We need a flanged thermal gas mass flowmeter for DN50 lines. Plant engineers want to see what each line uses in compressed air, nitrogen or dry natural gas, without correcting for pressure and temperature. It should read 2 to 500 normal m³/h of air within 3% of reading, follow a change within 2 s, and show rate and total on the spot. Figure on 3,000 a year.

It bolts between DN50 PN16 flanges to EN 1092-1 (165 mm outside, four 18 mm holes on 125 mm), in a gap of 350 mm face to face. That means 16 bar cold and a 24 bar test; hot lines run at whatever the standard then allows. Gas is -30 to 200 °C, surroundings -15 to 40 °C, often outdoors and hosed down, so IP65, safe areas only. Sites can give it ten diameters of straight pipe before and five behind, often after an elbow. It may lose 0.1 bar at full flow in a line at 2 bar gauge. There's 380 mm of room above the pipe's centre line, and one fitter lifts it, so 10 kg at most. Supply is 24 V DC, 20 W at most; outputs are 4-20 mA, pulse and RS485, through M20 x 1.5 cable entries.

People read it from either side of the pipe or from either end, so the display has to be turnable to all four after installation. Somebody will shove it round: 80 N on its outermost point mustn't hurt the wiring. The sensing part gets wiped clean once a year with the meter still bolted in, and must go back exactly as it was. Whoever wires it on site shouldn't open up the electronics. We machine, weld, do sheet metal and build electronics ourselves, and have regular suppliers for castings, forgings, plastic and rubber mouldings, pressings, springs, plating and paint.

**Design reasoning**

**What the line asks**

I choose a bore of 51 mm, which is 2,043 mm². At 500 normal m³/h the air moves at 68 normal m/s, or 88 kg/s per square metre. The probe must sense that flux at one spot, so the profile there has to be repeatable. The other cases are the 24 bar test, 200 °C gas under electronics in 40 °C air, and an 80 N shove on the turnable head.

**A body with a known bore**

Any error in bore area goes straight into the reading. A one-piece casting would need boring over its full 350 mm and could leak through pores at 24 bar. I take 57 x 3 stock tube in 304 and weld it into two flanges. Hoop stress at 24 bar is 2.4 x 57 / (2 x 3) = 23 MPa. At the edge of the 19 mm probe hole in so curved a wall it is about 4.5 times that, some 100 MPa even without the boss's support, which is half of what 304 yields at.

Each flange has a socket that locates the tube and leaves 1.5 mm at its end for the weld to shrink. Drilling follows EN 1092-1. The raised face is 99 mm across, where the standard has 102; it must be changed to that.

**Straightening the flow in no length**

After an elbow, ten diameters still leave swirl, and the 350 mm gap has no room for a bundle of vanes ahead of a settling length. A perforated plate takes 2.66 mm. It has 43 holes of 5.4 mm, so it is 48% open. In a line at 2 bar gauge air at 20 °C reaches about 24.5 m/s and 1.08 kPa of dynamic pressure; at 200 °C the same flow has 1.74 kPa. A loss coefficient near 4.5 makes that 0.05 bar cold and 0.08 bar hot. With 5 mm holes the plate would be 41% open, have a coefficient near 7.5 and lose 0.13 bar in the hot line, over the limit. The holes stand on circles wide enough to leave webs of 1.1 mm.

The plate lies on the inlet flange's socket floor. The probe sits 32 mm downstream of the middle, which gives the flow 190 mm to settle before the first sheath.

**Two sheaths, one warmed**

Constant heating power would make the reading wait for the sheath to change temperature. I hold the heated element about 32 K above the gas and measure the power, which responds sooner. At full flow a film coefficient of about 550 W/m²K over 4 mm x 15 mm of sheath takes 550 x 0.000188 x 32 = 3.3 W. Hot gas and heat lost along the sheath add to that, so the load on the 5 W Pt20 element has yet to be worked out; a Pt1000 measures the gas.

Both sit in 4 x 0.5 sheaths of 316, which stand 39.5 mm clear of the sensor head. Equal lengths make the heat exchanged with the head cancel in the bridge. The heated sheath stands 8 mm downstream of the other, so its wake leaves without touching the reference.

**Out for cleaning, back the same way**

A screwed-in probe would stop at a chance angle and could put the warm sheath upstream. Mine has a flange on a welded boss, held by four M4 screws, and two dowels of 3 and 4 mm, opposite each other between the screws, allow one position only. A single dowel in a drilled 3.2 mm hole, with the play at the port, would let the angle vary by 0.7° each way. The two stand 35 mm apart in reamed holes with 0.05 mm of play, which leaves 0.05 / 35 = 0.0014 rad, or 0.08°. That costs closer machining of boss and sensor head. The flange seats metal to metal, which fixes depth and squeezes the FKM O-ring from 2 to 1.6 mm. At 24 bar the 25.2 mm seal recess sees 1.2 kN, 300 N a screw, or 34 MPa, where A2-70 yields at 450.

**Keeping the heat down below**

A head directly on the boss would run near gas temperature. A polished 22 x 3 tube, free for 58 mm, conducts 16 x 0.000179 / 0.058 = 0.05 W/K, about 7 W with 140 K across it. A solid 22 mm bar would carry twice that. Even if all of the meter's own 7 W or so stayed in the head as well, some 0.63 W/K of cooling from its surface would hold it at 14 / 0.63 = 22 K over its surroundings.

The lower stem is filled with dry sand. Epoxy seals its cooler top and is a second barrier if a sheath leaks.

**Four ways to face, and no twisted wires**

A threaded neck would raise the head and let it be wound round until the leads broke. I use a plain spigot with an O-ring, and an M6 set screw running in a track. Tight, the screw locks the head; half a turn back, the head swivels but cannot lift off. A 4 mm pin in the track limits it to 306°. The 54° that are lost lie between two of the four reading directions. Backed out 1.5 turns, the screw would clear that pin, and a shove could then wind the leads until they break. So a 2 mm spring pin crosses the thread behind the screw and stops it at half a turn; the key passes beside it. Its hole is drilled before the thread is cut, and its end stands 2 mm proud, so that a workshop can pull it. The leads are tied at mid swivel, so they twist 153° each way at most.

**Two rooms in one head**

With a single room, every fitter would work over open boards. A 5 mm wall divides the housing: terminals behind, electronics in front. Eight filtered feedthroughs cross the wall, and the nearest board on each side plugs onto them. The front boards stack on brass standoffs, with display and keys at the window.

Each cover screws in on M88 x 1.5 with almost six threads engaged, until a collar stops it with its O-ring squeezed 20%. A lock screw then backs out against its rim.

**How the pieces are made**

Flanges are forged, then turned and drilled. Tube, stem and sheaths are sawn from stock. Boss, sensor head, hex fitting, tips and window ring are turned, most with some milling. Conditioner, face plate and nameplate are laser cut.

Housing and covers are die-cast in A380, which has a third of steel's density and keeps the head light on its stem. Casting asks for draft, and for 0.5 mm of stock on the housing's machined faces. Threads and seal faces are masked from the powder coat. The FR4 boards are routed and populated in our own electronics shop, and the window's PET washers are die cut. Screws, O-rings, glass, elements, display, gland, plug and connectors are bought.

**Order of assembly**

Boss goes to tube, conditioner into the inlet flange, then both flanges onto the tube in a fixture. Sheaths are closed and welded to the sensor head, and the elements are cemented in and tested while that head is still open. Stem and hex fitting follow, then stop pin, sand and potting. The probe is screwed down and the body pressure-tested.

The plug of the probe leads passes through the neck, the housing goes on, its set screw is tightened and the spring pin is pressed in behind it. Feedthroughs, terminal board, power board, main board, display board and face plate follow, then the glazed front cover. On site come the field cable and rear cover.

**Check against the brief**

- 2 to 500 normal m³/h, 3%, 2 s, with the straight pipe offered: to be tested, each meter being calibrated. Nitrogen and natural gas each need their own calibration.
- Pressure loss: at 2 bar gauge, 0.05 bar estimated for air at 20 °C and 0.08 bar at 200 °C, to be tested. In a line near atmospheric pressure air at 20 °C would lose about 0.14 bar. Whether so open a plate straightens the flow enough has to be tested too.
- Flange drilling and 350 mm: met, 165 mm outside, four 18 mm holes on 125 mm, 350 mm over the faces; the raised face is not.
- 24 bar: met by calculation at the tube's hole and the probe screws; welds are proved by the pressure test. The 16 bar does not hold for hot gas.
- Gas at -30 to 200 °C: the probe seal's grade covers -40 to 225 °C. Head temperature, in surroundings of -15 to 40 °C, is to be tested. The 22 K leaves out sun and warm air off the pipe, to be worked out first.
- IP65: to be tested.
- Height above the centre line: met, 274 mm of the 380, or 339 mm while the probe is lifted out.
- Mass: met, about 9 kg of the 10 allowed.
- 3,000 a year: not shown; tool costs and shop hours must be worked out.
- Supply: met, 0.75 A x 24 V = 18 W of 20.
- Display on the spot, terminals for three outputs and two M20 entries: met as drawn; rate, total and signals are to be tested.
- Four reading directions: met, the nearest stop is 13° away.
- 80 N shove: 80 N x 110 mm = 8.8 N·m at the gland's end. I estimate that the stop bears about 11 N·m; to be tested. Pin and loosened screw overlap by only 1 mm, so their contact needs a sum before release. The spring pin keeps the set screw from being backed out past the stop.
- Cleaning in the line, and separate wiring: met, by four M4 screws and the 5 mm wall.
- Probe back exactly as it was: met by calculation. Depth returns exactly, the angle to within 0.16°, and each sheath to within 0.05 mm of where it was in a 51 mm bore.

Weak spots still open: dirt on the heated sheath makes it read low, hence the yearly wipe; a year's drift must be measured against the 3%. The head lifts with the probe, so the site cable needs a loop. The keys are reached only with the front cover off. The buyer must be asked about both. The conditioner's narrowest webs are 1.1 mm, under half its thickness, which is demanding for the laser; if a trial cut fails, the holes must be drilled.

design.py (build123d, millimetres) builds the pieces and their assembly, and ends with product, the parts list, where each made piece names the folder of its shop programs. Its other words: bodies: what moves as one, the first standing still; joins: how the copies of a body hold; joints: a tree, each at 0 in the pose drawn; after: joints that move first; holds_by: the pair that keeps a setting, or hand, or load; stops: copies that meet at the end of a range; order: each copy with the way it comes from, and how far; show: about six seconds of the product at work; stands: false if it is held, hung or bolted down; mounted: what a wall, door or bench holds; comes_out: pulls right out; in_place: wound, tied or threaded where it sits; yearly: how many are made in a year; spec: the ratings, loads, sizes and flows of such a product; harnesses: wires and cables with their ends, holds and runs, cut to length; fills: oil, gas, sand, potting or vacuum in a vessel, not drawn. Part 1 of 2:

FILE: design.py
"""Flanged thermal gas mass flowmeter, DN50 PN16. The gas flows from +y to -y; the display faces -x."""

from math import asin, copysign, cos, degrees, hypot, radians, sin, tan

from build123d import *


FACE_TO_FACE = 350
FLANGE_D, FLANGE_T, FLANGE_EDGE = 165, 20, 1
RAISED_D, RAISED_H = 99, 2
BOLT_CIRCLE, BOLT_HOLE, BOLTS = 125, 18, 4
GASKET_RINGS, GASKET_RING_DEPTH, GASKET_RING_R = (68, 78, 88), 0.2, 1.2
BORE_EDGE = 0.3
HUB_D, HUB_H = 60, 3
SOCKET_FLOOR, SOCKET_PLAY = 10, 0.4  # for tube to ISO 1127 class D4
SOCKET_GAP = 1.5  # room at the tube's ends for the welds to shrink

# Flow tube and conditioner
TUBE_D, BORE = 57, 51
CONDITIONER_T = 2.66
CONDITIONER_HOLE = 5.4
CONDITIONER_RINGS = ((8.5, 8, 5), (15, 14, 18), (21.6, 20, 8))  # radius, holes, first angle
TUBE_OUT = SOCKET_FLOOR + SOCKET_GAP - FACE_TO_FACE / 2
TUBE_IN = -TUBE_OUT - CONDITIONER_T
ARROW_L, ARROW_BARB, ARROW_RISE = 44, (9, 2.5), 17  # the flow mark, so many degrees above the axis
ARROW_W, ARROW_DEPTH = 1.6, 0.3  # engraved with an end mill

# Probe: heights count from the pipe's axis
PROBE_Y = -32
BOSS_D, BOSS_TOP, BOSS_SHOULDER = 43, 61, 46
WAIST_D, WAIST_Z, WAIST_R = 26, 33.5, 4
FOOT_D, FOOT_Z = 34, 22
SEAM = 0.8
PORT_D, PORT_SEAL_D = 19, 25.2
CORD, SEAL_DEPTH = 2, 1.6  # cord of all O-rings, and the room that it is squeezed into
PROBE_CIRCLE, PROBE_SCREWS, PROBE_HOLE = 35, 4, 4.5
PROBE_TAP = (4, 9, 11)  # thread, its depth, depth of the drill
DOWELS, DOWEL_L, DOWEL_SUNK, DOWEL_PLAY, DOWEL_HOLE_L = (3, 4), 10, 6, 0.05, 5.5  # two diameters: the probe seats one way only
SENSOR_TOP = 68
SENSOR_D, SENSOR_END, SENSOR_BORE, SENSOR_FLOOR = 18.8, 36, 14, 41
SHEATH_D = 4
SHEATH_BORE, SHEATH_Y, SHEATH_SEAT, SHEATH_TOP = 3, 4, 4.1, 39
FUNNEL_D, DRILL_SLOPE = 5.5, 31  # cones that lead the elements into their sheaths
SHEATH_END = -3.5  # both reach equally far, so that the heat they take from the head cancels in the bridge
TIP_H, TIP_R, TIP_PLUG_D, TIP_PLUG_L = 2, 1.2, 2.9, 1
RTD_D, RTD_L, RTD_FOOT = 2.8, 15, SHEATH_END + TIP_H + TIP_PLUG_L
POTTING_H, LEAD_D, LEAD_PITCH, LEAD_CIRCLE = 25, 1, 1.2, 5
SPLICE_D, SPLICE_L, SPLICE_Z = 2.9, 18, 122  # the leads' sleeved joints lie in the potting
STEM_D, STEM_TOP = 22, 129
STEM_BORE, STEM_SOCKET, STEM_SOCKET_D = 16, 3, 22.3
HEX_AF, HEX_TOP, HEX_H, HEX_TURN = 32, 146, 12, 20
HEX_CORNER_D, HEX_COLLAR_D, HEX_COLLAR_H = 38, 28, 2
FITTING_BORE, FITTING_MOUTH_R = 7, 2  # the leads twist in this bore as the head swivels
SPIGOT_D, SPIGOT_L, SPIGOT_SEAT_L = 21.95, 30, 21
TRACK_D, TRACK_W = 18, 6.3  # groove in which the neck's set screw runs
STOP_D, STOP_L, STOP_TOP, STOP_ANGLE = 4, 6, 10.5, 210  # pin in a flat-bottomed hole in the track
PILOT_D, GROOVE_Z, GROOVE_W, GROOVE_D = 19, 24, 2.65, 16  # groove for an O-ring 16 x 2
POTTING_TOP = STEM_TOP + 3  # gas behind the potting would press it into the fitting's cone
FILL_TOP = POTTING_TOP - POTTING_H  # sand in the hot part of the probe, resin only at its cool end

# Housing: about the middle of its barrel
HEAD_Z = 225
FINE = 1.5  # pitch of the cover, ring and entry threads
DRAFT, CORE_DRAFT, POST_DRAFT, BLEND = 2, 1.4, 3, 1.5
STOCK = 0.5  # cast on where a face is machined
BARREL_D, BARREL_L = 95, 100
END = BARREL_L / 2
COVER_THREAD, COVER_THREAD_L, COVER_BORE_L = 88, 17, 20  # M88 x 1.5
SEAL_RECESS_D, COLLAR_SEAT_D, COLLAR_SEAT_L = 93, 89.2, 2.5  # for a cover's O-ring and its collar
WALL_FRONT, WALL_BACK = -7, -2  # dividing wall
WALL_STEP, WALL_SLOPE, FRONT_KNEE, BACK_KNEE = 13, 8, -27, -24  # it steps back round the lead hole
NECK_D, NECK_END = 32, HEX_TOP - HEAD_Z
NECK_SEAT, NECK_SEAT_L, NECK_DRILL, NECK_EDGE = 22, 22, 20.5, 0.5
NECK_BORE, NECK_BORE_L, NECK_LEAD_IN, LEAD_HOLE = 19.2, 34, 1.1, 11.5  # the probe's plug passes the lead hole
LUG_D, LUG_X, LUG_RISE, LUG_W = 20, 13, 11, 34
LUG_Z = NECK_END + LUG_RISE
LUG_CORE_D, LUG_CORE_L, LUG_CORES = 7, 16, ((15, -9.5), (15, 9.5))  # open downward
SET_SCREW, SET_SCREW_L, SET_CORE_L = 6, 10, 12  # through the lug, outside the seal
NECK_FREE = 180  # so many degrees back, the set screw lets the head swivel and meets the keeper pin
KEEPER_D, KEEPER_L, KEEPER_SUNK, KEEPER_RISE = 2, 24, 22, 2.9  # across the edge of the thread, clear of the key
RIB_W, LOCK_Z, LOCK_SEAT_D, LOCK_HEAD = 14, -52.5, 10.5, 6
LOCK_SEAT_L, LOCK_TAP = 7, (6, 18.5, 20)
LOCK_CORE_D, LOCK_CORE_L = 4.6, 20
RIB_POCKET, RIB_POCKET_X, RIB_POCKET_DEPTH = (10, 8), 21.5, 10
ENTRY_X, ENTRY_Z, ENTRY_D, ENTRY_FACE = 10, 30, 28, 55
ENTRY_THREAD, ENTRY_TAP_L, ENTRY_BORE_L = 20, 19, 22  # cable entries M20 x 1.5, ISO 60423
PLUG_AF, PLUG_H, FITTING_THREAD_L = 22, 6, 13
ENTRY_SEAL_D, ENTRY_SEAL_T = 24, 1.5
GLAND_AF, GLAND_D, GLAND_L, GLAND_HEX, GLAND_BODY, GLAND_HEAD = 24, 23, 51, 12, 40, 6.5
PAD_FACE, PLATE_L, PLATE_H = 52, 92, 28
PAD_RECESS = (76, 22)
PLATE_T, PLATE_CORNER, PLATE_HOLE = 0.76, 1, 2.5
RIVET_PITCH, RIVET_D, RIVET_L, RIVET_HOLE_L = (83, 19), 2, 5, 5.5
EARTH_FACE, EARTH_Z, EARTH_W, EARTH_H = 48, -32, 9, 20
EARTH_X, EARTH_TAP, WASHER_T, SPRING_WASHER_T = 28, (4, 9.5, 11), 0.8, 1.2
POST_D, POST_TAP = 7, (3, 7.5, 9)
STACK_R, STACK_FOOT = 29, 13  # the posts of the board stack
TERMINAL_FOOT, TERMINAL_POSTS = 14, ((-27, 7), (27, 7), (0, -26))
EARTH_FOOT, EARTH_POST = 8, (0, 31)  # behind the cores' way into the terminals
FILTER_GRID, FILTER_Z, FILTER_THREAD = (10, 10, 4, 2), -10, 4

# Covers: heights count from the barrel's end
COVER_D, COVER_GAP = 98, 1
SEAL_RECESS_L = SEAL_DEPTH - COVER_GAP
COVER_GROOVE_D, COLLAR_D = 88, 89  # the collar keeps the O-ring in its groove and is the cover's stop
COVER_SPIGOT, COVER_BORE, RELIEF_W, RELIEF_DEPTH = 15, 81, 2.65, 1.1
BAND_TOP, SKIRT_D, NOSE_D, FRONT_H, NOSE_EDGE = 17, 94, 89, 45, 3.5
WINDOW_D, BEZEL_D, LIP_Z = 51, 76, 39
REAR_H, REAR_EDGE = 16.5, 2.5
DISH_D, REAR_ROOF = 80, 8
SLOT_W, SLOT_DEPTH, COVER_TURN = 11, 5, 25
FLUTES, FLUTE_PITCH, FLUTE_D, FLUTE_DEPTH, FLUTE_FOOT = 18, 9, 4.5, 1.2, 6.5  # on each side of the spanner slot
SCALLOP_R, SCALLOP_FOOT = 43.5, 40.5
GLASS_SEAT, GLASS_D, GLASS_T, POCKET_D = 36, 76, 6, 76.4
LINER_T, WINDOW_SEAL_D = 0.5, 58  # a washer on each face of the glass, and the recess of its O-ring
WINDOW_SEAL_Z = GLASS_SEAT - LINER_T + SEAL_DEPTH
RING_THREAD, RING_BORE, RING_H, RING_MOUTH, RING_THREAD_END = 78, 68, 7, 21, 30.5  # M78 x 1.5
RING_SLOT_W, RING_SLOT_DEPTH = 4, 2  # for a flat key across the ring

# Electronics for 24 V, without mains supply or alarm relays
BOARD_D, BOARD_T, BOARD_HOLE, TERMINAL_FLAT = 72, 1.6, 3.4, 15
FIRST_TERMINAL = (17.5, 9)
STANDOFF_L, SPACER_L = 25, 6
PIN_GRID, PIN_HOLE = (2.54, 2.54, 5, 2), 1
FILTER_PIN, FILTER_HOLE = 1, 2  # each hole takes a receptacle, so that the boards plug onto the feedthroughs
POWER_LINK, DISPLAY_LINK = (-8, 26), (8, 26)
LCD_W, LCD_H, LCD_T, LCD_PINS, LCD_PIN_Y = 42, 30, 5, (2.54, 1, 9, 1), 13.5
KEY_ANGLES, KEY_HOLE, KEY_TRAVEL = (-114, -90, -66), 4.3, 0.25
PROBE_PINS, PROBE_PIN_Y = (2, 1, 4, 1), -29.5
FACE_D, FACE_T = 66, 1.21

APERTURE = (36, 22)  # of the face plate

# Wiring
NOTCH_D, NOTCH_DEPTH, NOTCH_ANGLE = 8, 5, 235  # the probe's leads pass the power and main boards inside their rims, clear of the turning cover
TIE_OFFSET, TIE_ANGLE = 4.2, 300  # they are tied to this flat of the standoffs beside the notches
SWIVEL_TIE, PLUG_TIE = 30, 52  # heights in the board stack
FIELD_CABLE_D, JACKET_END = 9, 36.5
RING_LUG_T, RING_LUG_ANGLE = 0.8, -45  # the screen's ring under the inner earth screw

UP = (Align.CENTER, Align.CENTER, Align.MIN)
DOWN = (Align.CENTER, Align.CENTER, Align.MAX)
FRONT = Plane((0, 0, 0), x_dir=(0, -1, 0), z_dir=(-1, 0, 0))
REAR = Plane.YZ
NEAR = Plane.XZ
FAR = Plane((0, 0, 0), x_dir=(-1, 0, 0), z_dir=(0, 1, 0))
BELOW = Plane((0, 0, NECK_END), x_dir=(1, 0, 0), z_dir=(0, 0, -1))
COARSE = {3: 0.5, 4: 0.7, 6: 1}


def polar(radius, angle):
    return radius * cos(radians(angle)), radius * sin(radians(angle))


def circle_of(radius, count, first=0):
    return [polar(radius, first + 360 * k / count) for k in range(count)]


def grid_of(grid, centre=(0, 0)):
    dx, dy, nx, ny = grid
    return [(centre[0] + dx * (i - (nx - 1) / 2), centre[1] + dy * (j - (ny - 1) / 2)) for i in range(nx) for j in range(ny)]


def lean(length, angle):
    return length * tan(radians(angle))


BOLT_PLACES = circle_of(BOLT_CIRCLE / 2, BOLTS, 45)
CONDITIONER_PLACES = [(0, 0)] + [p for ring in CONDITIONER_RINGS for p in circle_of(*ring)]
PROBE_PLACES = circle_of(PROBE_CIRCLE / 2, PROBE_SCREWS)
SHEATH_PLACES = [(0, -SHEATH_Y), (0, SHEATH_Y)]
DOWEL_PLACES = circle_of(PROBE_CIRCLE / 2, 2, 45)
KEEPER_PLACE = (TRACK_D / 2 + SET_SCREW_L + COARSE[SET_SCREW] * NECK_FREE / 360 + KEEPER_D / 2, LUG_Z + KEEPER_RISE)
LEAD_PLACES = circle_of(LEAD_CIRCLE / 2, 4, 45)
LEAD_PADS = grid_of(PROBE_PINS, (0, PROBE_PIN_Y))
NOTCH_R = (BOARD_D + NOTCH_D) / 2 - NOTCH_DEPTH
NOTCH_PLACE = polar(NOTCH_R, NOTCH_ANGLE)
STACK_PLACES = circle_of(STACK_R, 4, 45)
TIE_PLACE = [a + b for a, b in zip(STACK_PLACES[2], polar(TIE_OFFSET, TIE_ANGLE))]
KEY_PLACES = [polar(STACK_R, angle) for angle in KEY_ANGLES]
FILTER_PLACES = grid_of(FILTER_GRID, (0, FILTER_Z))
RIVET_PLACES = grid_of((*RIVET_PITCH, 2, 2))
FLUTE_ANGLES = [side + FLUTE_PITCH * (k - (FLUTES - 1) / 2) for side in (90, 270) for k in range(FLUTES)]
ARROW_FLOOR = FRONT.rotated((0, ARROW_RISE, 0)).offset(TUBE_D / 2 - ARROW_DEPTH)


def section(*points, rounded=None):
    """Half a section about z, from (radius, height) corners; rounded maps a corner to its radius."""
    with BuildSketch(Plane.XZ, mode=Mode.PRIVATE) as half:
        with BuildLine():
            Polyline(*points, close=True)
        make_face()
        for corner, radius in (rounded or {}).items():
            fillet(half.vertices().sort_by_distance((*corner, 0))[0], radius)
    return half.sketch.face()


def tapped(size, thread_depth, drill_depth, pitch=None):
    """The room of a blind tapped hole, from z = 0 down."""
    with BuildPart(mode=Mode.PRIVATE) as hole:
        Cylinder(size / 2, thread_depth, align=DOWN)
        Cylinder((size - (pitch or COARSE[size])) / 2, drill_depth, align=DOWN)
    return hole.part


def on(plane, offset, places):
    return [plane.offset(offset) * Pos(place) for place in places]


def make_tube(outside, inside, start, end):
    with BuildPart() as tube:
        with BuildSketch(Plane.XY.offset(start)):
            Circle(outside / 2)
            Circle(inside / 2, mode=Mode.SUBTRACT)
        extrude(amount=end - start)
    return tube.part


# ---- Body

def make_flange():
    rim, socket = FLANGE_D / 2, (TUBE_D + SOCKET_PLAY) / 2
    with BuildPart() as flange:
        revolve(section((BORE / 2 + BORE_EDGE, 0), (RAISED_D / 2, 0), (RAISED_D / 2 + RAISED_H, RAISED_H), (rim - FLANGE_EDGE, RAISED_H),
                        (rim, RAISED_H + FLANGE_EDGE), (rim, FLANGE_T - FLANGE_EDGE), (rim - FLANGE_EDGE, FLANGE_T),
                        (HUB_D / 2 + HUB_H, FLANGE_T), (HUB_D / 2, FLANGE_T + HUB_H), (socket, FLANGE_T + HUB_H),
                        (socket, SOCKET_FLOOR), (BORE / 2, SOCKET_FLOOR), (BORE / 2, BORE_EDGE)), Axis.Z)
        with Locations((0, 0, GASKET_RING_DEPTH - GASKET_RING_R)):
            for d in GASKET_RINGS:
                Torus(d / 2, GASKET_RING_R, mode=Mode.SUBTRACT)
        with Locations(BOLT_PLACES):
            Hole(BOLT_HOLE / 2)
    return flange.part


def make_flow_tube():
    with BuildPart() as tube:
        add(make_tube(TUBE_D, BORE, TUBE_OUT, TUBE_IN), rotation=(-90, 0, 0))
        with Locations((0, PROBE_Y)):
            Cylinder(PORT_D / 2, TUBE_D, align=UP, mode=Mode.SUBTRACT)
        with BuildSketch(ARROW_FLOOR):
            tip, (length, height) = ARROW_L / 2, ARROW_BARB
            Polygon((tip, 0), (tip - length, height), (tip - length, 0), align=None)
            offset(amount=ARROW_W / 2)
            SlotCenterToCenter(ARROW_L, ARROW_W)
        arrow = extrude(amount=2 * ARROW_DEPTH, mode=Mode.PRIVATE)
        add([arrow, arrow.mirror(Plane.YZ)], mode=Mode.SUBTRACT)  # the second is on the terminal side
    return tube.part


def make_conditioner():
    with BuildPart() as disc:
        with BuildSketch():
            Circle(TUBE_D / 2)
            with Locations(CONDITIONER_PLACES):
                Circle(CONDITIONER_HOLE / 2, mode=Mode.SUBTRACT)
        extrude(amount=CONDITIONER_T)
    return disc.part


def boss_section():
    waist, seat = (WAIST_D / 2, WAIST_Z), BOSS_TOP - SEAL_DEPTH
    return section((PORT_D / 2, FOOT_Z), (FOOT_D / 2, FOOT_Z), (FOOT_D / 2, TUBE_D / 2 + 1), waist, (BOSS_D / 2, BOSS_SHOULDER),
                   (BOSS_D / 2, BOSS_TOP - SEAM), (BOSS_D / 2 - SEAM, BOSS_TOP), (PORT_SEAL_D / 2, BOSS_TOP),
                   (PORT_SEAL_D / 2, seat), (PORT_D / 2, seat), rounded={waist: WAIST_R})


def make_probe_boss():
    with BuildPart() as boss:
        revolve(boss_section(), Axis.Z)
        Cylinder(TUBE_D / 2, BOSS_D, rotation=(90, 0, 0), mode=Mode.SUBTRACT)  # saddle
        with Locations(on(Plane.XY, BOSS_TOP, PROBE_PLACES)):
            add(tapped(*PROBE_TAP), mode=Mode.SUBTRACT)
        for d, place in zip(DOWELS, DOWEL_PLACES):
            with Locations((*place, BOSS_TOP)):
                Hole(d / 2, DOWEL_SUNK + 1)  # with room for the reamer's lead
    return boss.part


# ---- Probe

def make_sensor_head():
    rim, socket = BOSS_D / 2, SENSOR_TOP - STEM_SOCKET
    with BuildPart() as head:
        revolve(section((0, SENSOR_END), (SENSOR_D / 2 - SEAM, SENSOR_END), (SENSOR_D / 2, SENSOR_END + SEAM), (SENSOR_D / 2, BOSS_TOP),
                        (rim - SEAM, BOSS_TOP), (rim, BOSS_TOP + SEAM), (rim, SENSOR_TOP), (STEM_SOCKET_D / 2, SENSOR_TOP),
                        (STEM_SOCKET_D / 2, socket), (SENSOR_BORE / 2, socket), (SENSOR_BORE / 2, SENSOR_FLOOR), (0, SENSOR_FLOOR)), Axis.Z)
        with Locations(PROBE_PLACES):
            Hole(PROBE_HOLE / 2, SENSOR_TOP)
        with Locations(SHEATH_PLACES):
            Hole(SHEATH_SEAT / 2, SHEATH_TOP)
            Hole(SHEATH_BORE / 2, SENSOR_FLOOR)
        with Locations(on(Plane.XY, SENSOR_FLOOR, SHEATH_PLACES)):
            Cone(0, FUNNEL_D / 2, lean(FUNNEL_D / 2, DRILL_SLOPE), align=DOWN, mode=Mode.SUBTRACT)
        for d, place in zip(DOWELS, DOWEL_PLACES):
            with Locations((*place, BOSS_TOP)):
                Hole((d + DOWEL_PLAY) / 2, DOWEL_HOLE_L)
    return head.part


def make_sheath():
    return make_tube(SHEATH_D, SHEATH_BORE, SHEATH_END + TIP_H, SHEATH_TOP)


def make_sheath_tip():
    with BuildPart() as tip:
        Cylinder(SHEATH_D / 2, TIP_H, align=UP)
        fillet(tip.edges().sort_by(Axis.Z)[0], TIP_R)
        with Locations((0, 0, TIP_H)):
            Cylinder(TIP_PLUG_D / 2, TIP_PLUG_L, align=UP)
    return tip.part


def lead_duct(start, end):
    """The room round the leads: the stem's bore, a cone, and the bore of the hex fitting."""
    wide, bore = STEM_BORE / 2, FITTING_BORE / 2
    return section((0, start), (wide, start), (wide, STEM_TOP), (bore, STEM_TOP + lean(wide - bore, DRILL_SLOPE)), (bore, end), (0, end))


def make_potting():
    with BuildPart() as potting:
        revolve(lead_duct(FILL_TOP, POTTING_TOP), Axis.Z)
        with Locations(on(Plane.XY, FILL_TOP, LEAD_PLACES)):
            Hole(LEAD_D / 2, POTTING_H)
        with Locations(on(Plane.XY, SPLICE_Z, LEAD_PLACES)):
            Cylinder(SPLICE_D / 2, SPLICE_L, mode=Mode.SUBTRACT)
    return potting.part


def make_stem():
    return make_tube(STEM_D, STEM_BORE, SENSOR_TOP - STEM_SOCKET, STEM_TOP)


def make_hex_fitting():
    foot, corner, tip = STEM_TOP - STEM_SOCKET, HEX_CORNER_D / 2, HEX_TOP + SPIGOT_L
    seat, seat_end, pilot = SPIGOT_D / 2, HEX_TOP + SPIGOT_SEAT_L, PILOT_D / 2
    with BuildPart() as fitting:
        revolve(section((STEM_SOCKET_D / 2, foot), (HEX_COLLAR_D / 2, foot), (HEX_COLLAR_D / 2, foot + HEX_COLLAR_H), (corner, HEX_TOP - HEX_H),
                        (corner, HEX_TOP - 2), (HEX_AF / 2 - 0.5, HEX_TOP), (seat, HEX_TOP), (seat, seat_end - 1), (pilot, seat_end),
                        (pilot, tip - 2), (pilot - 0.7, tip), (0, tip), (0, STEM_TOP), (STEM_SOCKET_D / 2, STEM_TOP)), Axis.Z)
        revolve(lead_duct(STEM_TOP - STEM_SOCKET, tip), Axis.Z, mode=Mode.SUBTRACT)
        fillet(fitting.edges().group_by(Axis.Z)[-1].sort_by(SortBy.LENGTH)[0], FITTING_MOUTH_R)
        with Locations(Rot(Z=STOP_ANGLE) * Pos(STOP_TOP, 0, HEX_TOP + LUG_RISE) * Rot(Y=90)):
            Hole(STOP_D / 2, STOP_L)
        for start, width, root in ((HEX_TOP + LUG_RISE - TRACK_W / 2, TRACK_W, TRACK_D / 2), (HEX_TOP + GROOVE_Z, GROOVE_W, GROOVE_D / 2)):
            with BuildSketch(Plane.XY.offset(start)):
                Circle(corner)
                Circle(root, mode=Mode.SUBTRACT)
            extrude(amount=width, mode=Mode.SUBTRACT)
        with BuildSketch():
            RegularPolygon(HEX_AF / 2, 6, major_radius=False)
        extrude(amount=tip, mode=Mode.INTERSECT)
    return fitting.part


# ---- Transmitter

def housing_room(plane, x, knee, posts):
    """The room that a core leaves between one end of the barrel and the dividing wall; each of posts is a diameter, a top and its places."""
    outside = plane.z_dir.X * BARREL_L
    with BuildPart(mode=Mode.PRIVATE) as room:
        with BuildSketch(plane.offset(END + STOCK)):
            Circle((COVER_THREAD - FINE) / 2 - STOCK)
        extrude(amount=-BARREL_L, taper=CORE_DRAFT)
        with BuildSketch(NEAR):
            with BuildLine():
                Polyline((x, END), (x, knee), (x + WALL_STEP, knee - WALL_SLOPE), (x + WALL_STEP, -END), (outside, -END), (outside, END), close=True)
            make_face()
        extrude(amount=BARREL_D, both=True, mode=Mode.INTERSECT)
        fillet([edge for edge in room.edges() if all(abs(v.X) < END for v in edge.vertices())], BLEND)
        for d, top, places in posts:
            with Locations(on(plane, top, places)):
                add(post(d, top - plane.z_dir.X * x), mode=Mode.SUBTRACT)
    return room.part


def post(d, height):
    """A cast post, from its top at z = 0 down."""
    root = (d / 2 + lean(height, POST_DRAFT), -height)
    with BuildPart(mode=Mode.PRIVATE) as boss:
        revolve(section((0, 0), (d / 2, 0), root, (root[0] + 1.1, -height), (0, -height - 1), rounded={root: 1}), Axis.Z)
    return boss.part


def electronics_room():
    return housing_room(FRONT, WALL_FRONT, FRONT_KNEE, [(POST_D, STACK_FOOT, STACK_PLACES)])


def terminal_room():
    return housing_room(REAR, WALL_BACK, BACK_KNEE, [(POST_D, TERMINAL_FOOT, TERMINAL_POSTS), (POST_D + 1, EARTH_FOOT, [EARTH_POST])])


def lock_core():
    """The cored lead of a lock screw's hole, from z = 0 down."""
    seat, pin, floor = LOCK_SEAT_D / 2 - STOCK, LOCK_CORE_D / 2, STOCK - LOCK_SEAT_L
    with BuildPart(mode=Mode.PRIVATE) as core:
        revolve(section((0, STOCK), (seat, STOCK), (seat - lean(LOCK_SEAT_L, 2 * DRAFT), floor), (pin, floor),
                        (pin - lean(LOCK_CORE_L + floor, DRAFT), -LOCK_CORE_L), (0, -LOCK_CORE_L)), Axis.Z)
    return core.part


def on_barrel(edge):
    return all(abs(hypot(p.Y, p.Z) - BARREL_D / 2) < 0.01 and abs(p.X) < END for p in edge.positions([0, 0.5, 1]))


def housing_casting():
    with BuildPart(mode=Mode.PRIVATE) as casting:
        with BuildSketch(NEAR.offset(PAD_FACE)):  # nameplate pad
            RectangleRounded(PLATE_L, PLATE_H, PLATE_CORNER)
        extrude(amount=-9, taper=-DRAFT)
        with BuildSketch(NEAR.offset(PAD_FACE)):
            RectangleRounded(*PAD_RECESS, 3)
        extrude(amount=-9, taper=2 * DRAFT, mode=Mode.SUBTRACT)
        with BuildSketch(on(NEAR, ENTRY_FACE + STOCK, [(ENTRY_X, ENTRY_Z)])[0]):  # cable entry
            Circle(ENTRY_D / 2 - 0.5)
        extrude(amount=-ENTRY_FACE - STOCK, taper=-1)
        with BuildSketch(on(NEAR, LUG_W / 2, [(LUG_X, LUG_Z)])[0]):  # lug on the neck
            Circle(LUG_D / 2)
        extrude(amount=-LUG_W / 2, taper=-DRAFT)
        mirror(about=Plane.XZ)
        with BuildSketch(on(FAR, EARTH_FACE, [(-EARTH_X, EARTH_Z + (EARTH_H - EARTH_W) / 2)])[0]):
            SlotOverall(EARTH_H, EARTH_W, rotation=90)
        extrude(amount=-EARTH_FACE / 2, taper=-DRAFT)
        with BuildSketch(REAR) as barrel:  # barrel, with the rib for the cover locks
            Circle(BARREL_D / 2)
            with Locations((0, LOCK_Z / 2)):
                SlotCenterToCenter(-LOCK_Z, RIB_W, rotation=90)
            fillet(barrel.vertices().filter_by_position(Axis.Y, LOCK_Z + 1, -1), BLEND)
        extrude(amount=END + STOCK, both=True)
        with BuildSketch(FAR.offset(RIB_W / 2)):
            with Locations((-RIB_POCKET_X, LOCK_Z), (RIB_POCKET_X, LOCK_Z)):
                RectangleRounded(*RIB_POCKET, 2)
        extrude(amount=-RIB_POCKET_DEPTH, taper=POST_DRAFT, mode=Mode.SUBTRACT)
        Cylinder(NECK_D / 2, STOCK - NECK_END, align=DOWN)
        fillet(casting.edges().filter_by(on_barrel), BLEND / 2)
        add([electronics_room(), terminal_room()], mode=Mode.SUBTRACT)
        with Locations(on(FRONT, END, [(0, LOCK_Z)]) + on(REAR, END, [(0, LOCK_Z)])):
            add(lock_core(), mode=Mode.SUBTRACT)
        for plane, x in ((NEAR, ENTRY_X), (FAR, -ENTRY_X)):  # cored holes
            with BuildSketch(on(plane, ENTRY_FACE + STOCK, [(x, ENTRY_Z)])[0]):
                Circle((ENTRY_THREAD - FINE) / 2 - STOCK)
            extrude(amount=10 - ENTRY_FACE, taper=CORE_DRAFT, mode=Mode.SUBTRACT)
        with BuildSketch(on(REAR, LUG_X + LUG_D / 2 + 1, [(0, LUG_Z)])[0]):
            Circle(LOCK_CORE_D / 2)
        extrude(amount=-SET_CORE_L, taper=POST_DRAFT, mode=Mode.SUBTRACT)
        with BuildSketch(BELOW.offset(STOCK)):
            with Locations(*LUG_CORES):
                Circle(LUG_CORE_D / 2)
        extrude(amount=-LUG_CORE_L, taper=POST_DRAFT, mode=Mode.SUBTRACT)
        with BuildSketch(BELOW.offset(STOCK)):
            Circle(NECK_DRILL / 2 - STOCK)
        extrude(amount=-NECK_BORE_L, taper=CORE_DRAFT, mode=Mode.SUBTRACT)
    return casting.part


def make_housing():
    entries = on(NEAR, ENTRY_FACE, [(ENTRY_X, ENTRY_Z)]) + on(FAR, ENTRY_FACE, [(-ENTRY_X, ENTRY_Z)])
    with BuildPart() as housing:
        add(housing_casting())
        for face in (FRONT.offset(END), REAR.offset(END), NEAR.offset(ENTRY_FACE), FAR.offset(ENTRY_FACE), BELOW):
            split(bisect_by=face, keep=Keep.BOTTOM)
        with Locations(FRONT.offset(END), REAR.offset(END)):
            add(tapped(COVER_THREAD, COVER_THREAD_L, COVER_BORE_L, FINE), mode=Mode.SUBTRACT)
            Hole(COLLAR_SEAT_D / 2, COLLAR_SEAT_L)
            Hole(SEAL_RECESS_D / 2, SEAL_RECESS_L)
            with Locations((0, LOCK_Z)):
                Hole(LOCK_SEAT_D / 2, LOCK_SEAT_L)
                add(tapped(*LOCK_TAP), mode=Mode.SUBTRACT)
        with Locations(entries):
            add(tapped(ENTRY_THREAD, ENTRY_TAP_L, ENTRY_BORE_L, FINE), mode=Mode.SUBTRACT)
        with Locations(BELOW):
            CounterSinkHole(NECK_SEAT / 2, NECK_SEAT / 2 + NECK_EDGE, NECK_SEAT_L, 60)
            with Locations((0, 0, -NECK_SEAT_L)):
                Cone(NECK_BORE / 2, NECK_DRILL / 2, NECK_LEAD_IN, align=DOWN, mode=Mode.SUBTRACT)
            Hole(NECK_BORE / 2, NECK_BORE_L)
            Hole(LEAD_HOLE / 2, NECK_BORE_L + 5)
        with Locations(on(REAR, 0, [(0, LUG_Z)])):
            Cylinder(SET_SCREW / 2, NECK_D, align=UP, mode=Mode.SUBTRACT)
        with Locations(on(NEAR, LUG_W / 2, [KEEPER_PLACE])):
            Hole(KEEPER_D / 2, KEEPER_SUNK)
        with Locations(on(FRONT, STACK_FOOT, STACK_PLACES) + on(REAR, TERMINAL_FOOT, TERMINAL_POSTS)):
            add(tapped(*POST_TAP), mode=Mode.SUBTRACT)
        with Locations(on(REAR, EARTH_FOOT, [EARTH_POST]) + on(FAR, EARTH_FACE, [(-EARTH_X, EARTH_Z)])):
            add(tapped(*EARTH_TAP), mode=Mode.SUBTRACT)
        with Locations(on(REAR, 0, FILTER_PLACES)):
            Hole(FILTER_THREAD / 2, -WALL_FRONT)
        with Locations(on(NEAR, PAD_FACE, RIVET_PLACES)):
            Hole(RIVET_D / 2, RIVET_HOLE_L)
    return housing.part


def cover_grip(height):
    """The room of a cover's flutes and of its spanner slot."""
    with BuildPart(mode=Mode.PRIVATE) as grip:
        with Locations(on(Plane.XY, FLUTE_FOOT, [polar((COVER_D + FLUTE_D) / 2 - FLUTE_DEPTH, a) for a in FLUTE_ANGLES])):
            Cone(FLUTE_D / 2, FLUTE_D / 2 + lean(BAND_TOP - FLUTE_FOOT, CORE_DRAFT), BAND_TOP - FLUTE_FOOT, align=UP)
        with BuildSketch(Plane.XY.offset(height)):
            Rectangle(2 * COVER_D, SLOT_W)
        extrude(amount=-SLOT_DEPTH, taper=2 * POST_DRAFT)
    return grip.part


def cover_spigot():
    """Corners of the threaded spigot, the collar and the O-ring's groove."""
    thread, stop, flank = COVER_THREAD / 2, -COLLAR_SEAT_L, COVER_GAP - GROOVE_W
    return [(COVER_BORE / 2, -COVER_SPIGOT), (thread - 1, -COVER_SPIGOT), (thread, 1 - COVER_SPIGOT), (thread, stop - RELIEF_W),
            (thread - RELIEF_DEPTH, stop - RELIEF_W), (thread - RELIEF_DEPTH, stop), (COLLAR_D / 2, stop), (COLLAR_D / 2, flank),
            (COVER_GROOVE_D / 2, flank), (COVER_GROOVE_D / 2, COVER_GAP), (COVER_D / 2, COVER_GAP)]


FRONT_SKIN = [(COVER_D / 2 - lean(BAND_TOP - COVER_GAP, CORE_DRAFT), BAND_TOP), (SKIRT_D / 2, BAND_TOP), (NOSE_D / 2, FRONT_H - NOSE_EDGE),
              (NOSE_D / 2 - NOSE_EDGE, FRONT_H), (BEZEL_D / 2, FRONT_H), (WINDOW_D / 2, LIP_Z)]
FRONT_THROAT = (COVER_BORE / 2 - lean(COVER_SPIGOT + RING_MOUTH, DRAFT), RING_MOUTH)
REAR_RIM = COVER_D / 2 - lean(REAR_H - REAR_EDGE - COVER_GAP, CORE_DRAFT)
REAR_CORNER = (COVER_BORE / 2 - lean(COVER_SPIGOT + REAR_ROOF, DRAFT), REAR_ROOF)
DISH_CORNER = (DISH_D / 2 - 1, REAR_H - SLOT_DEPTH)
REAR_SKIN = [(REAR_RIM, REAR_H - REAR_EDGE), (REAR_RIM - REAR_EDGE, REAR_H), (DISH_D / 2 + 1, REAR_H), DISH_CORNER,
             (0, REAR_H - SLOT_DEPTH), (0, REAR_ROOF), REAR_CORNER]


def front_shell(inside):
    with BuildPart(mode=Mode.PRIVATE) as cover:
        revolve(section(*FRONT_SKIN, *inside), Axis.Z)
        add(cover_grip(FRONT_H), mode=Mode.SUBTRACT)
        with Locations(on(Plane.XY, SCALLOP_FOOT, [polar(SCALLOP_R, a) for a in FLUTE_ANGLES])):
            Cone(FLUTE_D / 2 - 0.5, FLUTE_D / 2 + 0.5, FRONT_H - SCALLOP_FOOT, align=UP, mode=Mode.SUBTRACT)
    return cover.part


def make_front_cover():
    seal, pocket, thread = WINDOW_SEAL_D / 2, POCKET_D / 2, RING_THREAD / 2
    return front_shell([(WINDOW_D / 2, WINDOW_SEAL_Z), (seal, WINDOW_SEAL_Z), (seal, GLASS_SEAT), (pocket, GLASS_SEAT), (pocket, RING_THREAD_END),
                        (thread, RING_THREAD_END), (thread, RING_MOUTH), FRONT_THROAT, *cover_spigot()])


def rear_shell(spigot):
    with BuildPart(mode=Mode.PRIVATE) as cover:
        revolve(section(*spigot, *REAR_SKIN, rounded={REAR_CORNER: BLEND, DISH_CORNER: BLEND}), Axis.Z)
        add(cover_grip(REAR_H), mode=Mode.SUBTRACT)
    return cover.part


def make_rear_cover():
    return rear_shell(cover_spigot())


def make_window_washer():
    return make_tube(GLASS_D, RING_BORE, 0, LINER_T)


def make_retaining_ring():
    with BuildPart() as ring:
        Cylinder(RING_THREAD / 2, RING_H, align=UP)
        chamfer(ring.edges().filter_by(GeomType.CIRCLE), 1)
        Hole(RING_BORE / 2)
        Box(2 * RING_THREAD, RING_SLOT_W, RING_SLOT_DEPTH, align=UP, mode=Mode.SUBTRACT)
    return ring.part


def make_nameplate():
    with BuildPart() as plate:
        with BuildSketch():
            RectangleRounded(PLATE_L, PLATE_H, PLATE_CORNER)
            with Locations(RIVET_PLACES):
                Circle(PLATE_HOLE / 2, mode=Mode.SUBTRACT)
        extrude(amount=PLATE_T)
    return plate.part


def make_face_plate():
    with BuildPart() as plate:
        with BuildSketch():
            Circle(FACE_D / 2)
            RectangleRounded(*APERTURE, PLATE_CORNER, mode=Mode.SUBTRACT)
            with Locations(STACK_PLACES):
                Circle(BOARD_HOLE / 2, mode=Mode.SUBTRACT)
            with Locations(KEY_PLACES):
                Circle(KEY_HOLE / 2, mode=Mode.SUBTRACT)
        extrude(amount=FACE_T)
    return plate.part


def make_board(*holes, flat=BOARD_D):
    """A round circuit board, cut off beyond y = flat; each of holes is a diameter and its places."""
    with BuildPart() as board:
        with BuildSketch():
            Circle(BOARD_D / 2)
            with Locations((0, flat)):
                Rectangle(BOARD_D, BOARD_D, align=(Align.CENTER, Align.MIN), mode=Mode.SUBTRACT)
            for d, places in holes:
                with Locations(*places):
                    Circle(d / 2, mode=Mode.SUBTRACT)
        extrude(amount=BOARD_T)
    return board.part


def make_terminal_board():
    return make_board((BOARD_HOLE, TERMINAL_POSTS), (FILTER_HOLE, FILTER_PLACES), flat=TERMINAL_FLAT)


def make_power_board():
    return make_board((BOARD_HOLE, STACK_PLACES), (FILTER_HOLE, FILTER_PLACES), (PIN_HOLE, grid_of(PIN_GRID, POWER_LINK)), (NOTCH_D, [NOTCH_PLACE]))


def make_main_board():
    pins = grid_of(PIN_GRID, POWER_LINK) + grid_of(PIN_GRID, DISPLAY_LINK)
    return make_board((BOARD_HOLE, STACK_PLACES), (PIN_HOLE, pins), (NOTCH_D, [NOTCH_PLACE]))


def make_display_board():
    return make_board((BOARD_HOLE, STACK_PLACES), (PIN_HOLE, grid_of(PIN_GRID, DISPLAY_LINK) + grid_of(LCD_PINS, (0, LCD_PIN_Y))))


# ---- Bought parts

def make_window():
    with BuildPart() as glass:
        Cylinder(GLASS_D / 2, GLASS_T, align=UP)
    return glass.part


def make_pin(d, length):
    with BuildPart() as pin:
        Cylinder(d / 2, length, align=UP)
        chamfer(pin.edges().filter_by(GeomType.CIRCLE), d / 10)
    return pin.part


def make_o_ring(bore):
    with BuildPart() as ring:
        Torus((bore + CORD) / 2, CORD / 2)
    return ring.part


def make_socket_screw(size, length, head_d, head_h, key):
    """ISO 4762; without a head, ISO 4026."""
    with BuildPart() as screw:
        Cylinder(size / 2, length, align=DOWN)
        chamfer(screw.edges().sort_by(Axis.Z)[0], 0.12 * size)
        if head_h:
            Cylinder(head_d / 2, head_h, align=UP)
            chamfer(screw.edges().sort_by(Axis.Z)[-1], 0.1 * size)
        with BuildSketch(Plane.XY.offset(head_h)):
            RegularPolygon(key / 2, 6, major_radius=False)
        extrude(amount=-0.55 * size, mode=Mode.SUBTRACT)
    return screw.part


def make_pan_screw(size, length, head_d, head_h):
    """ISO 7045."""
    with BuildPart() as screw:
        Cylinder(head_d / 2, head_h, align=UP)
        fillet(screw.edges().sort_by(Axis.Z)[-1], head_h / 2)
        Cylinder(size / 2, length, align=DOWN)
        with Locations((0, 0, head_h)), PolarLocations(0, 2, angular_range=180):
            Box(size, size / 5, head_h, mode=Mode.SUBTRACT)
    return screw.part


def make_spring_washer():
    """DIN 7980 for M4, pressed flat."""
    with BuildPart() as washer:
        add(make_tube(7, 7 - 2 * SPRING_WASHER_T, 0, SPRING_WASHER_T))
        with Locations((3.5, 0, SPRING_WASHER_T / 2)):
            Box(3.5, 0.25, 4, rotation=(30, 0, 0), mode=Mode.SUBTRACT)
    return washer.part


def make_drive_rivet():
    """ISO 8746."""
    with BuildPart() as rivet:
        Cylinder(1.75, 1.2, align=UP)
        fillet(rivet.edges().sort_by(Axis.Z)[-1], 1.1)
        Cylinder(RIVET_D / 2, RIVET_L, align=DOWN)
        chamfer(rivet.edges().sort_by(Axis.Z)[0], 0.3)
    return rivet.part


def hexagon(flats, height):
    """A hexagon with turned corners, standing on z = 0."""
    with BuildPart(mode=Mode.PRIVATE) as nut:
        Cylinder(0.59 * flats, height, align=UP)
        chamfer(nut.edges().filter_by(GeomType.CIRCLE), 0.08 * flats)
        with BuildSketch():
            RegularPolygon(flats / 2, 6, major_radius=False, rotation=30)
        extrude(amount=height, mode=Mode.INTERSECT)
    return nut.part


def make_standoff(length, depth):
    with BuildPart() as standoff:
        add(hexagon(5.5, length))
        Cylinder(1.5, 6, align=DOWN)
        with Locations((0, 0, length)):
            Hole(1.5, depth)
    return standoff.part


def make_blanking_plug():
    with BuildPart() as plug:
        add(hexagon(PLUG_AF, PLUG_H))
        Cylinder(ENTRY_THREAD / 2, FITTING_THREAD_L, align=DOWN)
    return plug.part


def make_cable_gland():
    with BuildPart() as gland:
        Cylinder(ENTRY_THREAD / 2, FITTING_THREAD_L, align=DOWN)
        add(hexagon(GLAND_AF, GLAND_HEX))
        Cylinder(GLAND_D / 2, GLAND_BODY, align=UP)
        Cylinder(9, GLAND_L, align=UP)  # pressure screw
        with Locations((0, 0, GLAND_L - GLAND_HEAD)):
            add(hexagon(GLAND_AF, GLAND_HEAD))
        Hole(FIELD_CABLE_D / 2)
    return gland.part


def make_feedthrough():
    with BuildPart() as filter_pin:
        add(hexagon(5, 3))
        Cylinder(FILTER_THREAD / 2, 6, align=DOWN)
        with Locations((0, 0, 2.5)):
            Cylinder(FILTER_PIN / 2, 37)
    return filter_pin.part


def make_pin_receptacle():
    """Its flange and funnel lie under the board."""
    with BuildPart() as receptacle:
        revolve(section((0.9, -0.5), (1.2, -0.5), (1.2, 0), (0.95, 0), (0.95, 3.5), (FILTER_PIN / 2, 3.5), (FILTER_PIN / 2, 0)), Axis.Z)
    return receptacle.part


def make_rtd():
    with BuildPart() as element:
        Cylinder(RTD_D / 2, RTD_L, align=UP)
    return element.part


def make_lcd():
    with BuildPart() as lcd:
        Box(LCD_W, LCD_H, LCD_T, align=UP)
        with Locations(grid_of(LCD_PINS, (0, LCD_PIN_Y))):
            Cylinder(0.3, 3, align=DOWN)
    return lcd.part


def make_stacking_header():
    with BuildPart() as header:
        with Locations((0, 0, 0), (0, 0, 13.5)):
            Box(12.7, 5, 2.5, align=UP)
        with Locations(on(Plane.XY, -3, grid_of(PIN_GRID))):
            Box(0.64, 0.64, 25, align=UP)
    return header.part


def make_pin_socket():
    with BuildPart() as socket:
        Box(13.1, 5, 8.5, align=UP)
        with Locations(grid_of(PIN_GRID)):
            Box(0.6, 0.4, 3, align=DOWN)
            with Locations((0, 0, 8.5)):
                Box(0.64, 0.64, 6.5, align=DOWN, mode=Mode.SUBTRACT)
    return socket.part


def make_key_switch():
    with BuildPart() as switch:
        Box(6, 6, 3.5, align=UP)
        with GridLocations(1, 4.5, 1, 2):
            Box(9, 0.7, 0.3, align=UP)
        with Locations((0, 0, 3.5)):
            Hole(1.85, 0.8 + KEY_TRAVEL)
    return switch.part


def make_key_button():
    with BuildPart() as button:
        with Locations((0, 0, 2.7)):
            Cylinder(1.75, 6.8, align=UP)
    return button.part

if __name__ == "__main__":
    pipe = Pos(0, 0, FLANGE_D / 2)
    probe = pipe * Pos(0, PROBE_Y)
    head = probe * Pos(0, 0, HEAD_Z)
    front, rear, near, far = (head * plane.location for plane in (FRONT, REAR, NEAR, FAR))
    front_cover, rear_cover = front * Pos(0, 0, END) * Rot(Z=-COVER_TURN), rear * Pos(0, 0, END) * Rot(Z=COVER_TURN)
    heated, reference = probe * Pos(0, -SHEATH_Y), probe * Pos(0, SHEATH_Y)
    plug, gland = near * Pos(ENTRY_X, ENTRY_Z, ENTRY_FACE), far * Pos(-ENTRY_X, ENTRY_Z, ENTRY_FACE)
    earths = [far * Pos(-EARTH_X, EARTH_Z, EARTH_FACE), rear * Pos(*EARTH_POST, EARTH_FOOT + RING_LUG_T)]
    power, main, display = (front * Pos(0, 0, STACK_FOOT + k * (STANDOFF_L + BOARD_T)) for k in range(3))
    face = display * Pos(0, 0, BOARD_T + SPACER_L)
    glass = front_cover * Pos(0, 0, GLASS_SEAT - LINER_T - GLASS_T)
    keys = [display * Pos(*p, BOARD_T) * Rot(Z=a + 90) for p, a in zip(KEY_PLACES, KEY_ANGLES)]
    flange, entry_washer = make_flange(), make_tube(ENTRY_SEAL_D, ENTRY_THREAD, 0, ENTRY_SEAL_T)
    terminals = rear * Pos(0, 0, TERMINAL_FOOT)

    assembly = Compound(children=[
        pipe * make_flow_tube(),  # Flow tube-1
        pipe * Pos(0, FACE_TO_FACE / 2) * Rot(X=90) * flange,  # Flange-1
        pipe * Pos(0, -FACE_TO_FACE / 2) * Rot(X=-90) * flange,  # Flange-2
        pipe * Pos(0, FACE_TO_FACE / 2 - SOCKET_FLOOR) * Rot(X=90) * make_conditioner(),  # Conditioner-1
        probe * make_probe_boss(),  # Probe boss-1
        probe * Pos(*DOWEL_PLACES[0], BOSS_TOP - DOWEL_SUNK) * make_pin(DOWELS[0], DOWEL_L),  # Probe dowel-1
        probe * Pos(*DOWEL_PLACES[1], BOSS_TOP - DOWEL_SUNK) * make_pin(DOWELS[1], DOWEL_L),  # Wide dowel-1
        probe * Pos(0, 0, BOSS_TOP - SEAL_DEPTH / 2) * make_o_ring(21),  # Probe O-ring-1
        probe * make_sensor_head(),  # Sensor head-1
        *[probe * Pos(*p, SENSOR_TOP) * make_socket_screw(4, 14, 7, 4, 3) for p in PROBE_PLACES],  # Probe screw
        heated * make_sheath(),  # Heated sheath-1
        reference * make_sheath(),  # Reference sheath-1
        *[place * Pos(0, 0, SHEATH_END) * make_sheath_tip() for place in (heated, reference)],  # Sheath tip
        heated * Pos(0, 0, RTD_FOOT) * make_rtd(),  # Velocity sensor-1
        reference * Pos(0, 0, RTD_FOOT) * make_rtd(),  # Temperature sensor-1
        probe * make_potting(),  # Potting-1
        probe * make_stem(),  # Stem-1
        probe * Rot(Z=HEX_TURN) * make_hex_fitting(),  # Hex fitting-1
        probe * Rot(Z=HEX_TURN + STOP_ANGLE) * Pos(STOP_TOP - STOP_L, 0, HEX_TOP + LUG_RISE) * Rot(Y=90) * make_pin(STOP_D, STOP_L),  # Stop pin-1
        probe * Pos(0, 0, HEX_TOP + GROOVE_Z + GROOVE_W / 2) * make_o_ring(GROOVE_D),  # Neck O-ring-1
        head * make_housing(),  # Housing-1
        rear * Pos(0, LUG_Z, TRACK_D / 2 + SET_SCREW_L) * make_socket_screw(SET_SCREW, SET_SCREW_L, 0, 0, 3),  # Neck set screw-1
        near * Pos(*KEEPER_PLACE, LUG_W / 2 - KEEPER_SUNK) * make_pin(KEEPER_D, KEEPER_L),  # Keeper pin-1
        *[rear * Pos(*p, WALL_BACK) * make_feedthrough() for p in FILTER_PLACES],  # Feedthrough
        terminals * make_terminal_board(),  # Terminal board-1
        *[board * Pos(p) * make_pin_receptacle() for board in (terminals, power) for p in FILTER_PLACES],  # Pin receptacle
        *[rear * Pos(*p, TERMINAL_FOOT + BOARD_T) * make_pan_screw(3, 8, 5.6, 2.4) for p in TERMINAL_POSTS],  # Board screw
        power * make_power_board(),  # Power board-1
        main * make_main_board(),  # Main board-1
        display * make_display_board(),  # Display board-1
        *[board * Pos(*p, BOARD_T) * make_standoff(STANDOFF_L, 6) for board in (power, main) for p in STACK_PLACES],  # Long standoff
        *[display * Pos(*p, BOARD_T) * make_standoff(SPACER_L, 4.5) for p in STACK_PLACES],  # Short standoff
        *[board * Pos(*p, BOARD_T) * make_stacking_header() for board, p in ((power, POWER_LINK), (main, DISPLAY_LINK))],  # Stacking header
        *[board * Pos(p) * Rot(X=180) * make_pin_socket() for board, p in ((main, POWER_LINK), (display, DISPLAY_LINK))],  # Pin socket
        display * Pos(0, 0, BOARD_T) * make_lcd(),  # Display-1
        *[key * make_key_switch() for key in keys],  # Key switch
        *[key * make_key_button() for key in keys],  # Key button
        face * make_face_plate(),  # Face plate-1
        *[face * Pos(*p, FACE_T) * make_pan_screw(3, 5, 5.6, 2.4) for p in STACK_PLACES],  # Face screw
        front_cover * make_front_cover(),  # Front cover-1
        glass * make_window(),  # Window-1
        front_cover * Pos(0, 0, WINDOW_SEAL_Z - SEAL_DEPTH / 2) * make_o_ring(WINDOW_SEAL_D - 2 * CORD),  # Window O-ring-1
        *[glass * Pos(0, 0, z) * make_window_washer() for z in (GLASS_T, -LINER_T)],  # Window washer
        glass * Pos(0, 0, -LINER_T - RING_H) * make_retaining_ring(),  # Retaining ring-1
        rear_cover * make_rear_cover(),  # Rear cover-1
        *[end * Pos(0, 0, END + COVER_GAP - SEAL_DEPTH / 2) * make_o_ring(COVER_GROOVE_D) for end in (front, rear)],  # Cover O-ring
        *[end * Pos(0, LOCK_Z, END + COVER_GAP - LOCK_HEAD) * make_socket_screw(6, 10, 10, LOCK_HEAD, 5) for end in (front, rear)],  # Cover lock screw
        *[entry * entry_washer for entry in (plug, gland)],  # Entry seal
        plug * Pos(0, 0, ENTRY_SEAL_T) * Rot(Z=-15) * make_blanking_plug(),  # Blanking plug-1
        gland * Pos(0, 0, ENTRY_SEAL_T) * make_cable_gland(),  # Cable gland-1
        *[place * make_tube(9, 4.3, 0, WASHER_T) for place in earths],  # Earth washer
        *[place * Pos(0, 0, WASHER_T) * make_spring_washer() for place in earths],  # Lock washer
        *[place * Pos(0, 0, WASHER_T + SPRING_WASHER_T) * make_pan_screw(4, 10, 8, 3.1) for place in earths],  # Earth screw
        near * Pos(0, 0, PAD_FACE) * make_nameplate(),  # Nameplate-1
        *[near * Pos(*p, PAD_FACE + PLATE_T) * make_drive_rivet() for p in RIVET_PLACES],  # Drive rivet
    ])


def copies(name, count, first=1):
    return [f"{name}-{k}" for k in range(first, first + count)]


def made(name, material, finish, **more):
    return {name: {"folder": name.lower().replace(" ", "_"), "material": material, "finish": finish, **more}}


def thread(male, d, pitch, start, end, axis=(0, 0, 1)):
    return {"male": male, "d": d, "pitch": pitch, "from": [start * a for a in axis], "to": [end * a for a in axis]}


def put(names, side, travel):
    return {"put": [names] if isinstance(names, str) else names, "from": side, "travel": travel}


def in_probe(x, y, z):
    return [x, PROBE_Y + y, AXIS_Z + z]


def in_head(x, y, z):
    return in_probe(x, y, HEAD_Z + z)


def in_stack(place, height):
    return in_head(-height, -place[0], place[1])


AXIS_Z = FLANGE_D / 2
CENTRE_Z = AXIS_Z + HEAD_Z
ABOVE, UNDER, LEFT, RIGHT, INLET, OUTLET = [0, 0, 1], [0, 0, -1], [-1, 0, 0], [1, 0, 0], [0, 1, 0], [0, -1, 0]
S304, S316, BLASTED, BRIGHT, TURQUOISE = "stainless steel 304", "stainless steel 316", "matt stainless steel", "polished stainless steel", "#62c0d6 paint"
BLACK_RING = {"material": "rubber EPDM", "finish": "black rubber"}
STAINLESS = {"material": S304, "finish": "stainless steel"}
SPIGOT_THREAD = thread(True, COVER_THREAD, FINE, -COLLAR_SEAT_L - RELIEF_W, -COVER_SPIGOT)
COVER_OFF = 360 * COVER_SPIGOT / FINE
LOCK_IN = round(360 * (LOCK_HEAD - COVER_GAP - LOCK_SEAT_L) / COARSE[6])
STOP_SPAN = degrees(asin((SET_SCREW + STOP_D) / NECK_SEAT))
SWIVEL = [round(HEX_TURN + STOP_ANGLE + side, 1) for side in (STOP_SPAN - 360, -STOP_SPAN)]
IN_HEAD = {"Housing": 1, "Feedthrough": 8, "Pin receptacle": 16, "Terminal board": 1, "Board screw": 3, "Power board": 1, "Main board": 1,
           "Display board": 1, "Long standoff": 8, "Short standoff": 4, "Stacking header": 2, "Pin socket": 2,
           "Display": 1, "Key switch": 3, "Face plate": 1, "Face screw": 4, "Entry seal": 2, "Blanking plug": 1, "Cable gland": 1,
           "Earth washer": 2, "Lock washer": 2, "Earth screw": 2, "Nameplate": 1, "Drive rivet": 4, "Keeper pin": 1}
# net, element, colour and amps of each way of the probe's plug
PROBE_WIRES = [("REF", "Temperature sensor-1", "white", 0.003), ("EXCITE", "Temperature sensor-1", "white", 0.003),
               ("BRIDGE", "Velocity sensor-1", "red", 0.5), ("HEAT", "Velocity sensor-1", "red", 0.5)]
# pair, net, colour and amps of each field terminal
FIELD_CORES = [("supply", "VIN", "red", 0.75), ("supply", "GND", "blue", 0.75), ("loop", "LOOP_IN", "brown", 0.02), ("loop", "LOOP_N", "white", 0.02),
               ("bus", "BUS_A", "green", 0.06), ("bus", "BUS_B", "yellow", 0.06), ("pulse", "FREQ_IN", "pink", 0.025), ("pulse", "FREQ_N", "grey", 0.025)]
# free length of each pair, and the crown of its bow
FIELD_PAIRS = {"supply": (31, (18, 21, 28)), "loop": (42, (22, 14, 30)), "bus": (54, (17, 6, 35)), "pulse": (62, (16, 6, 25))}
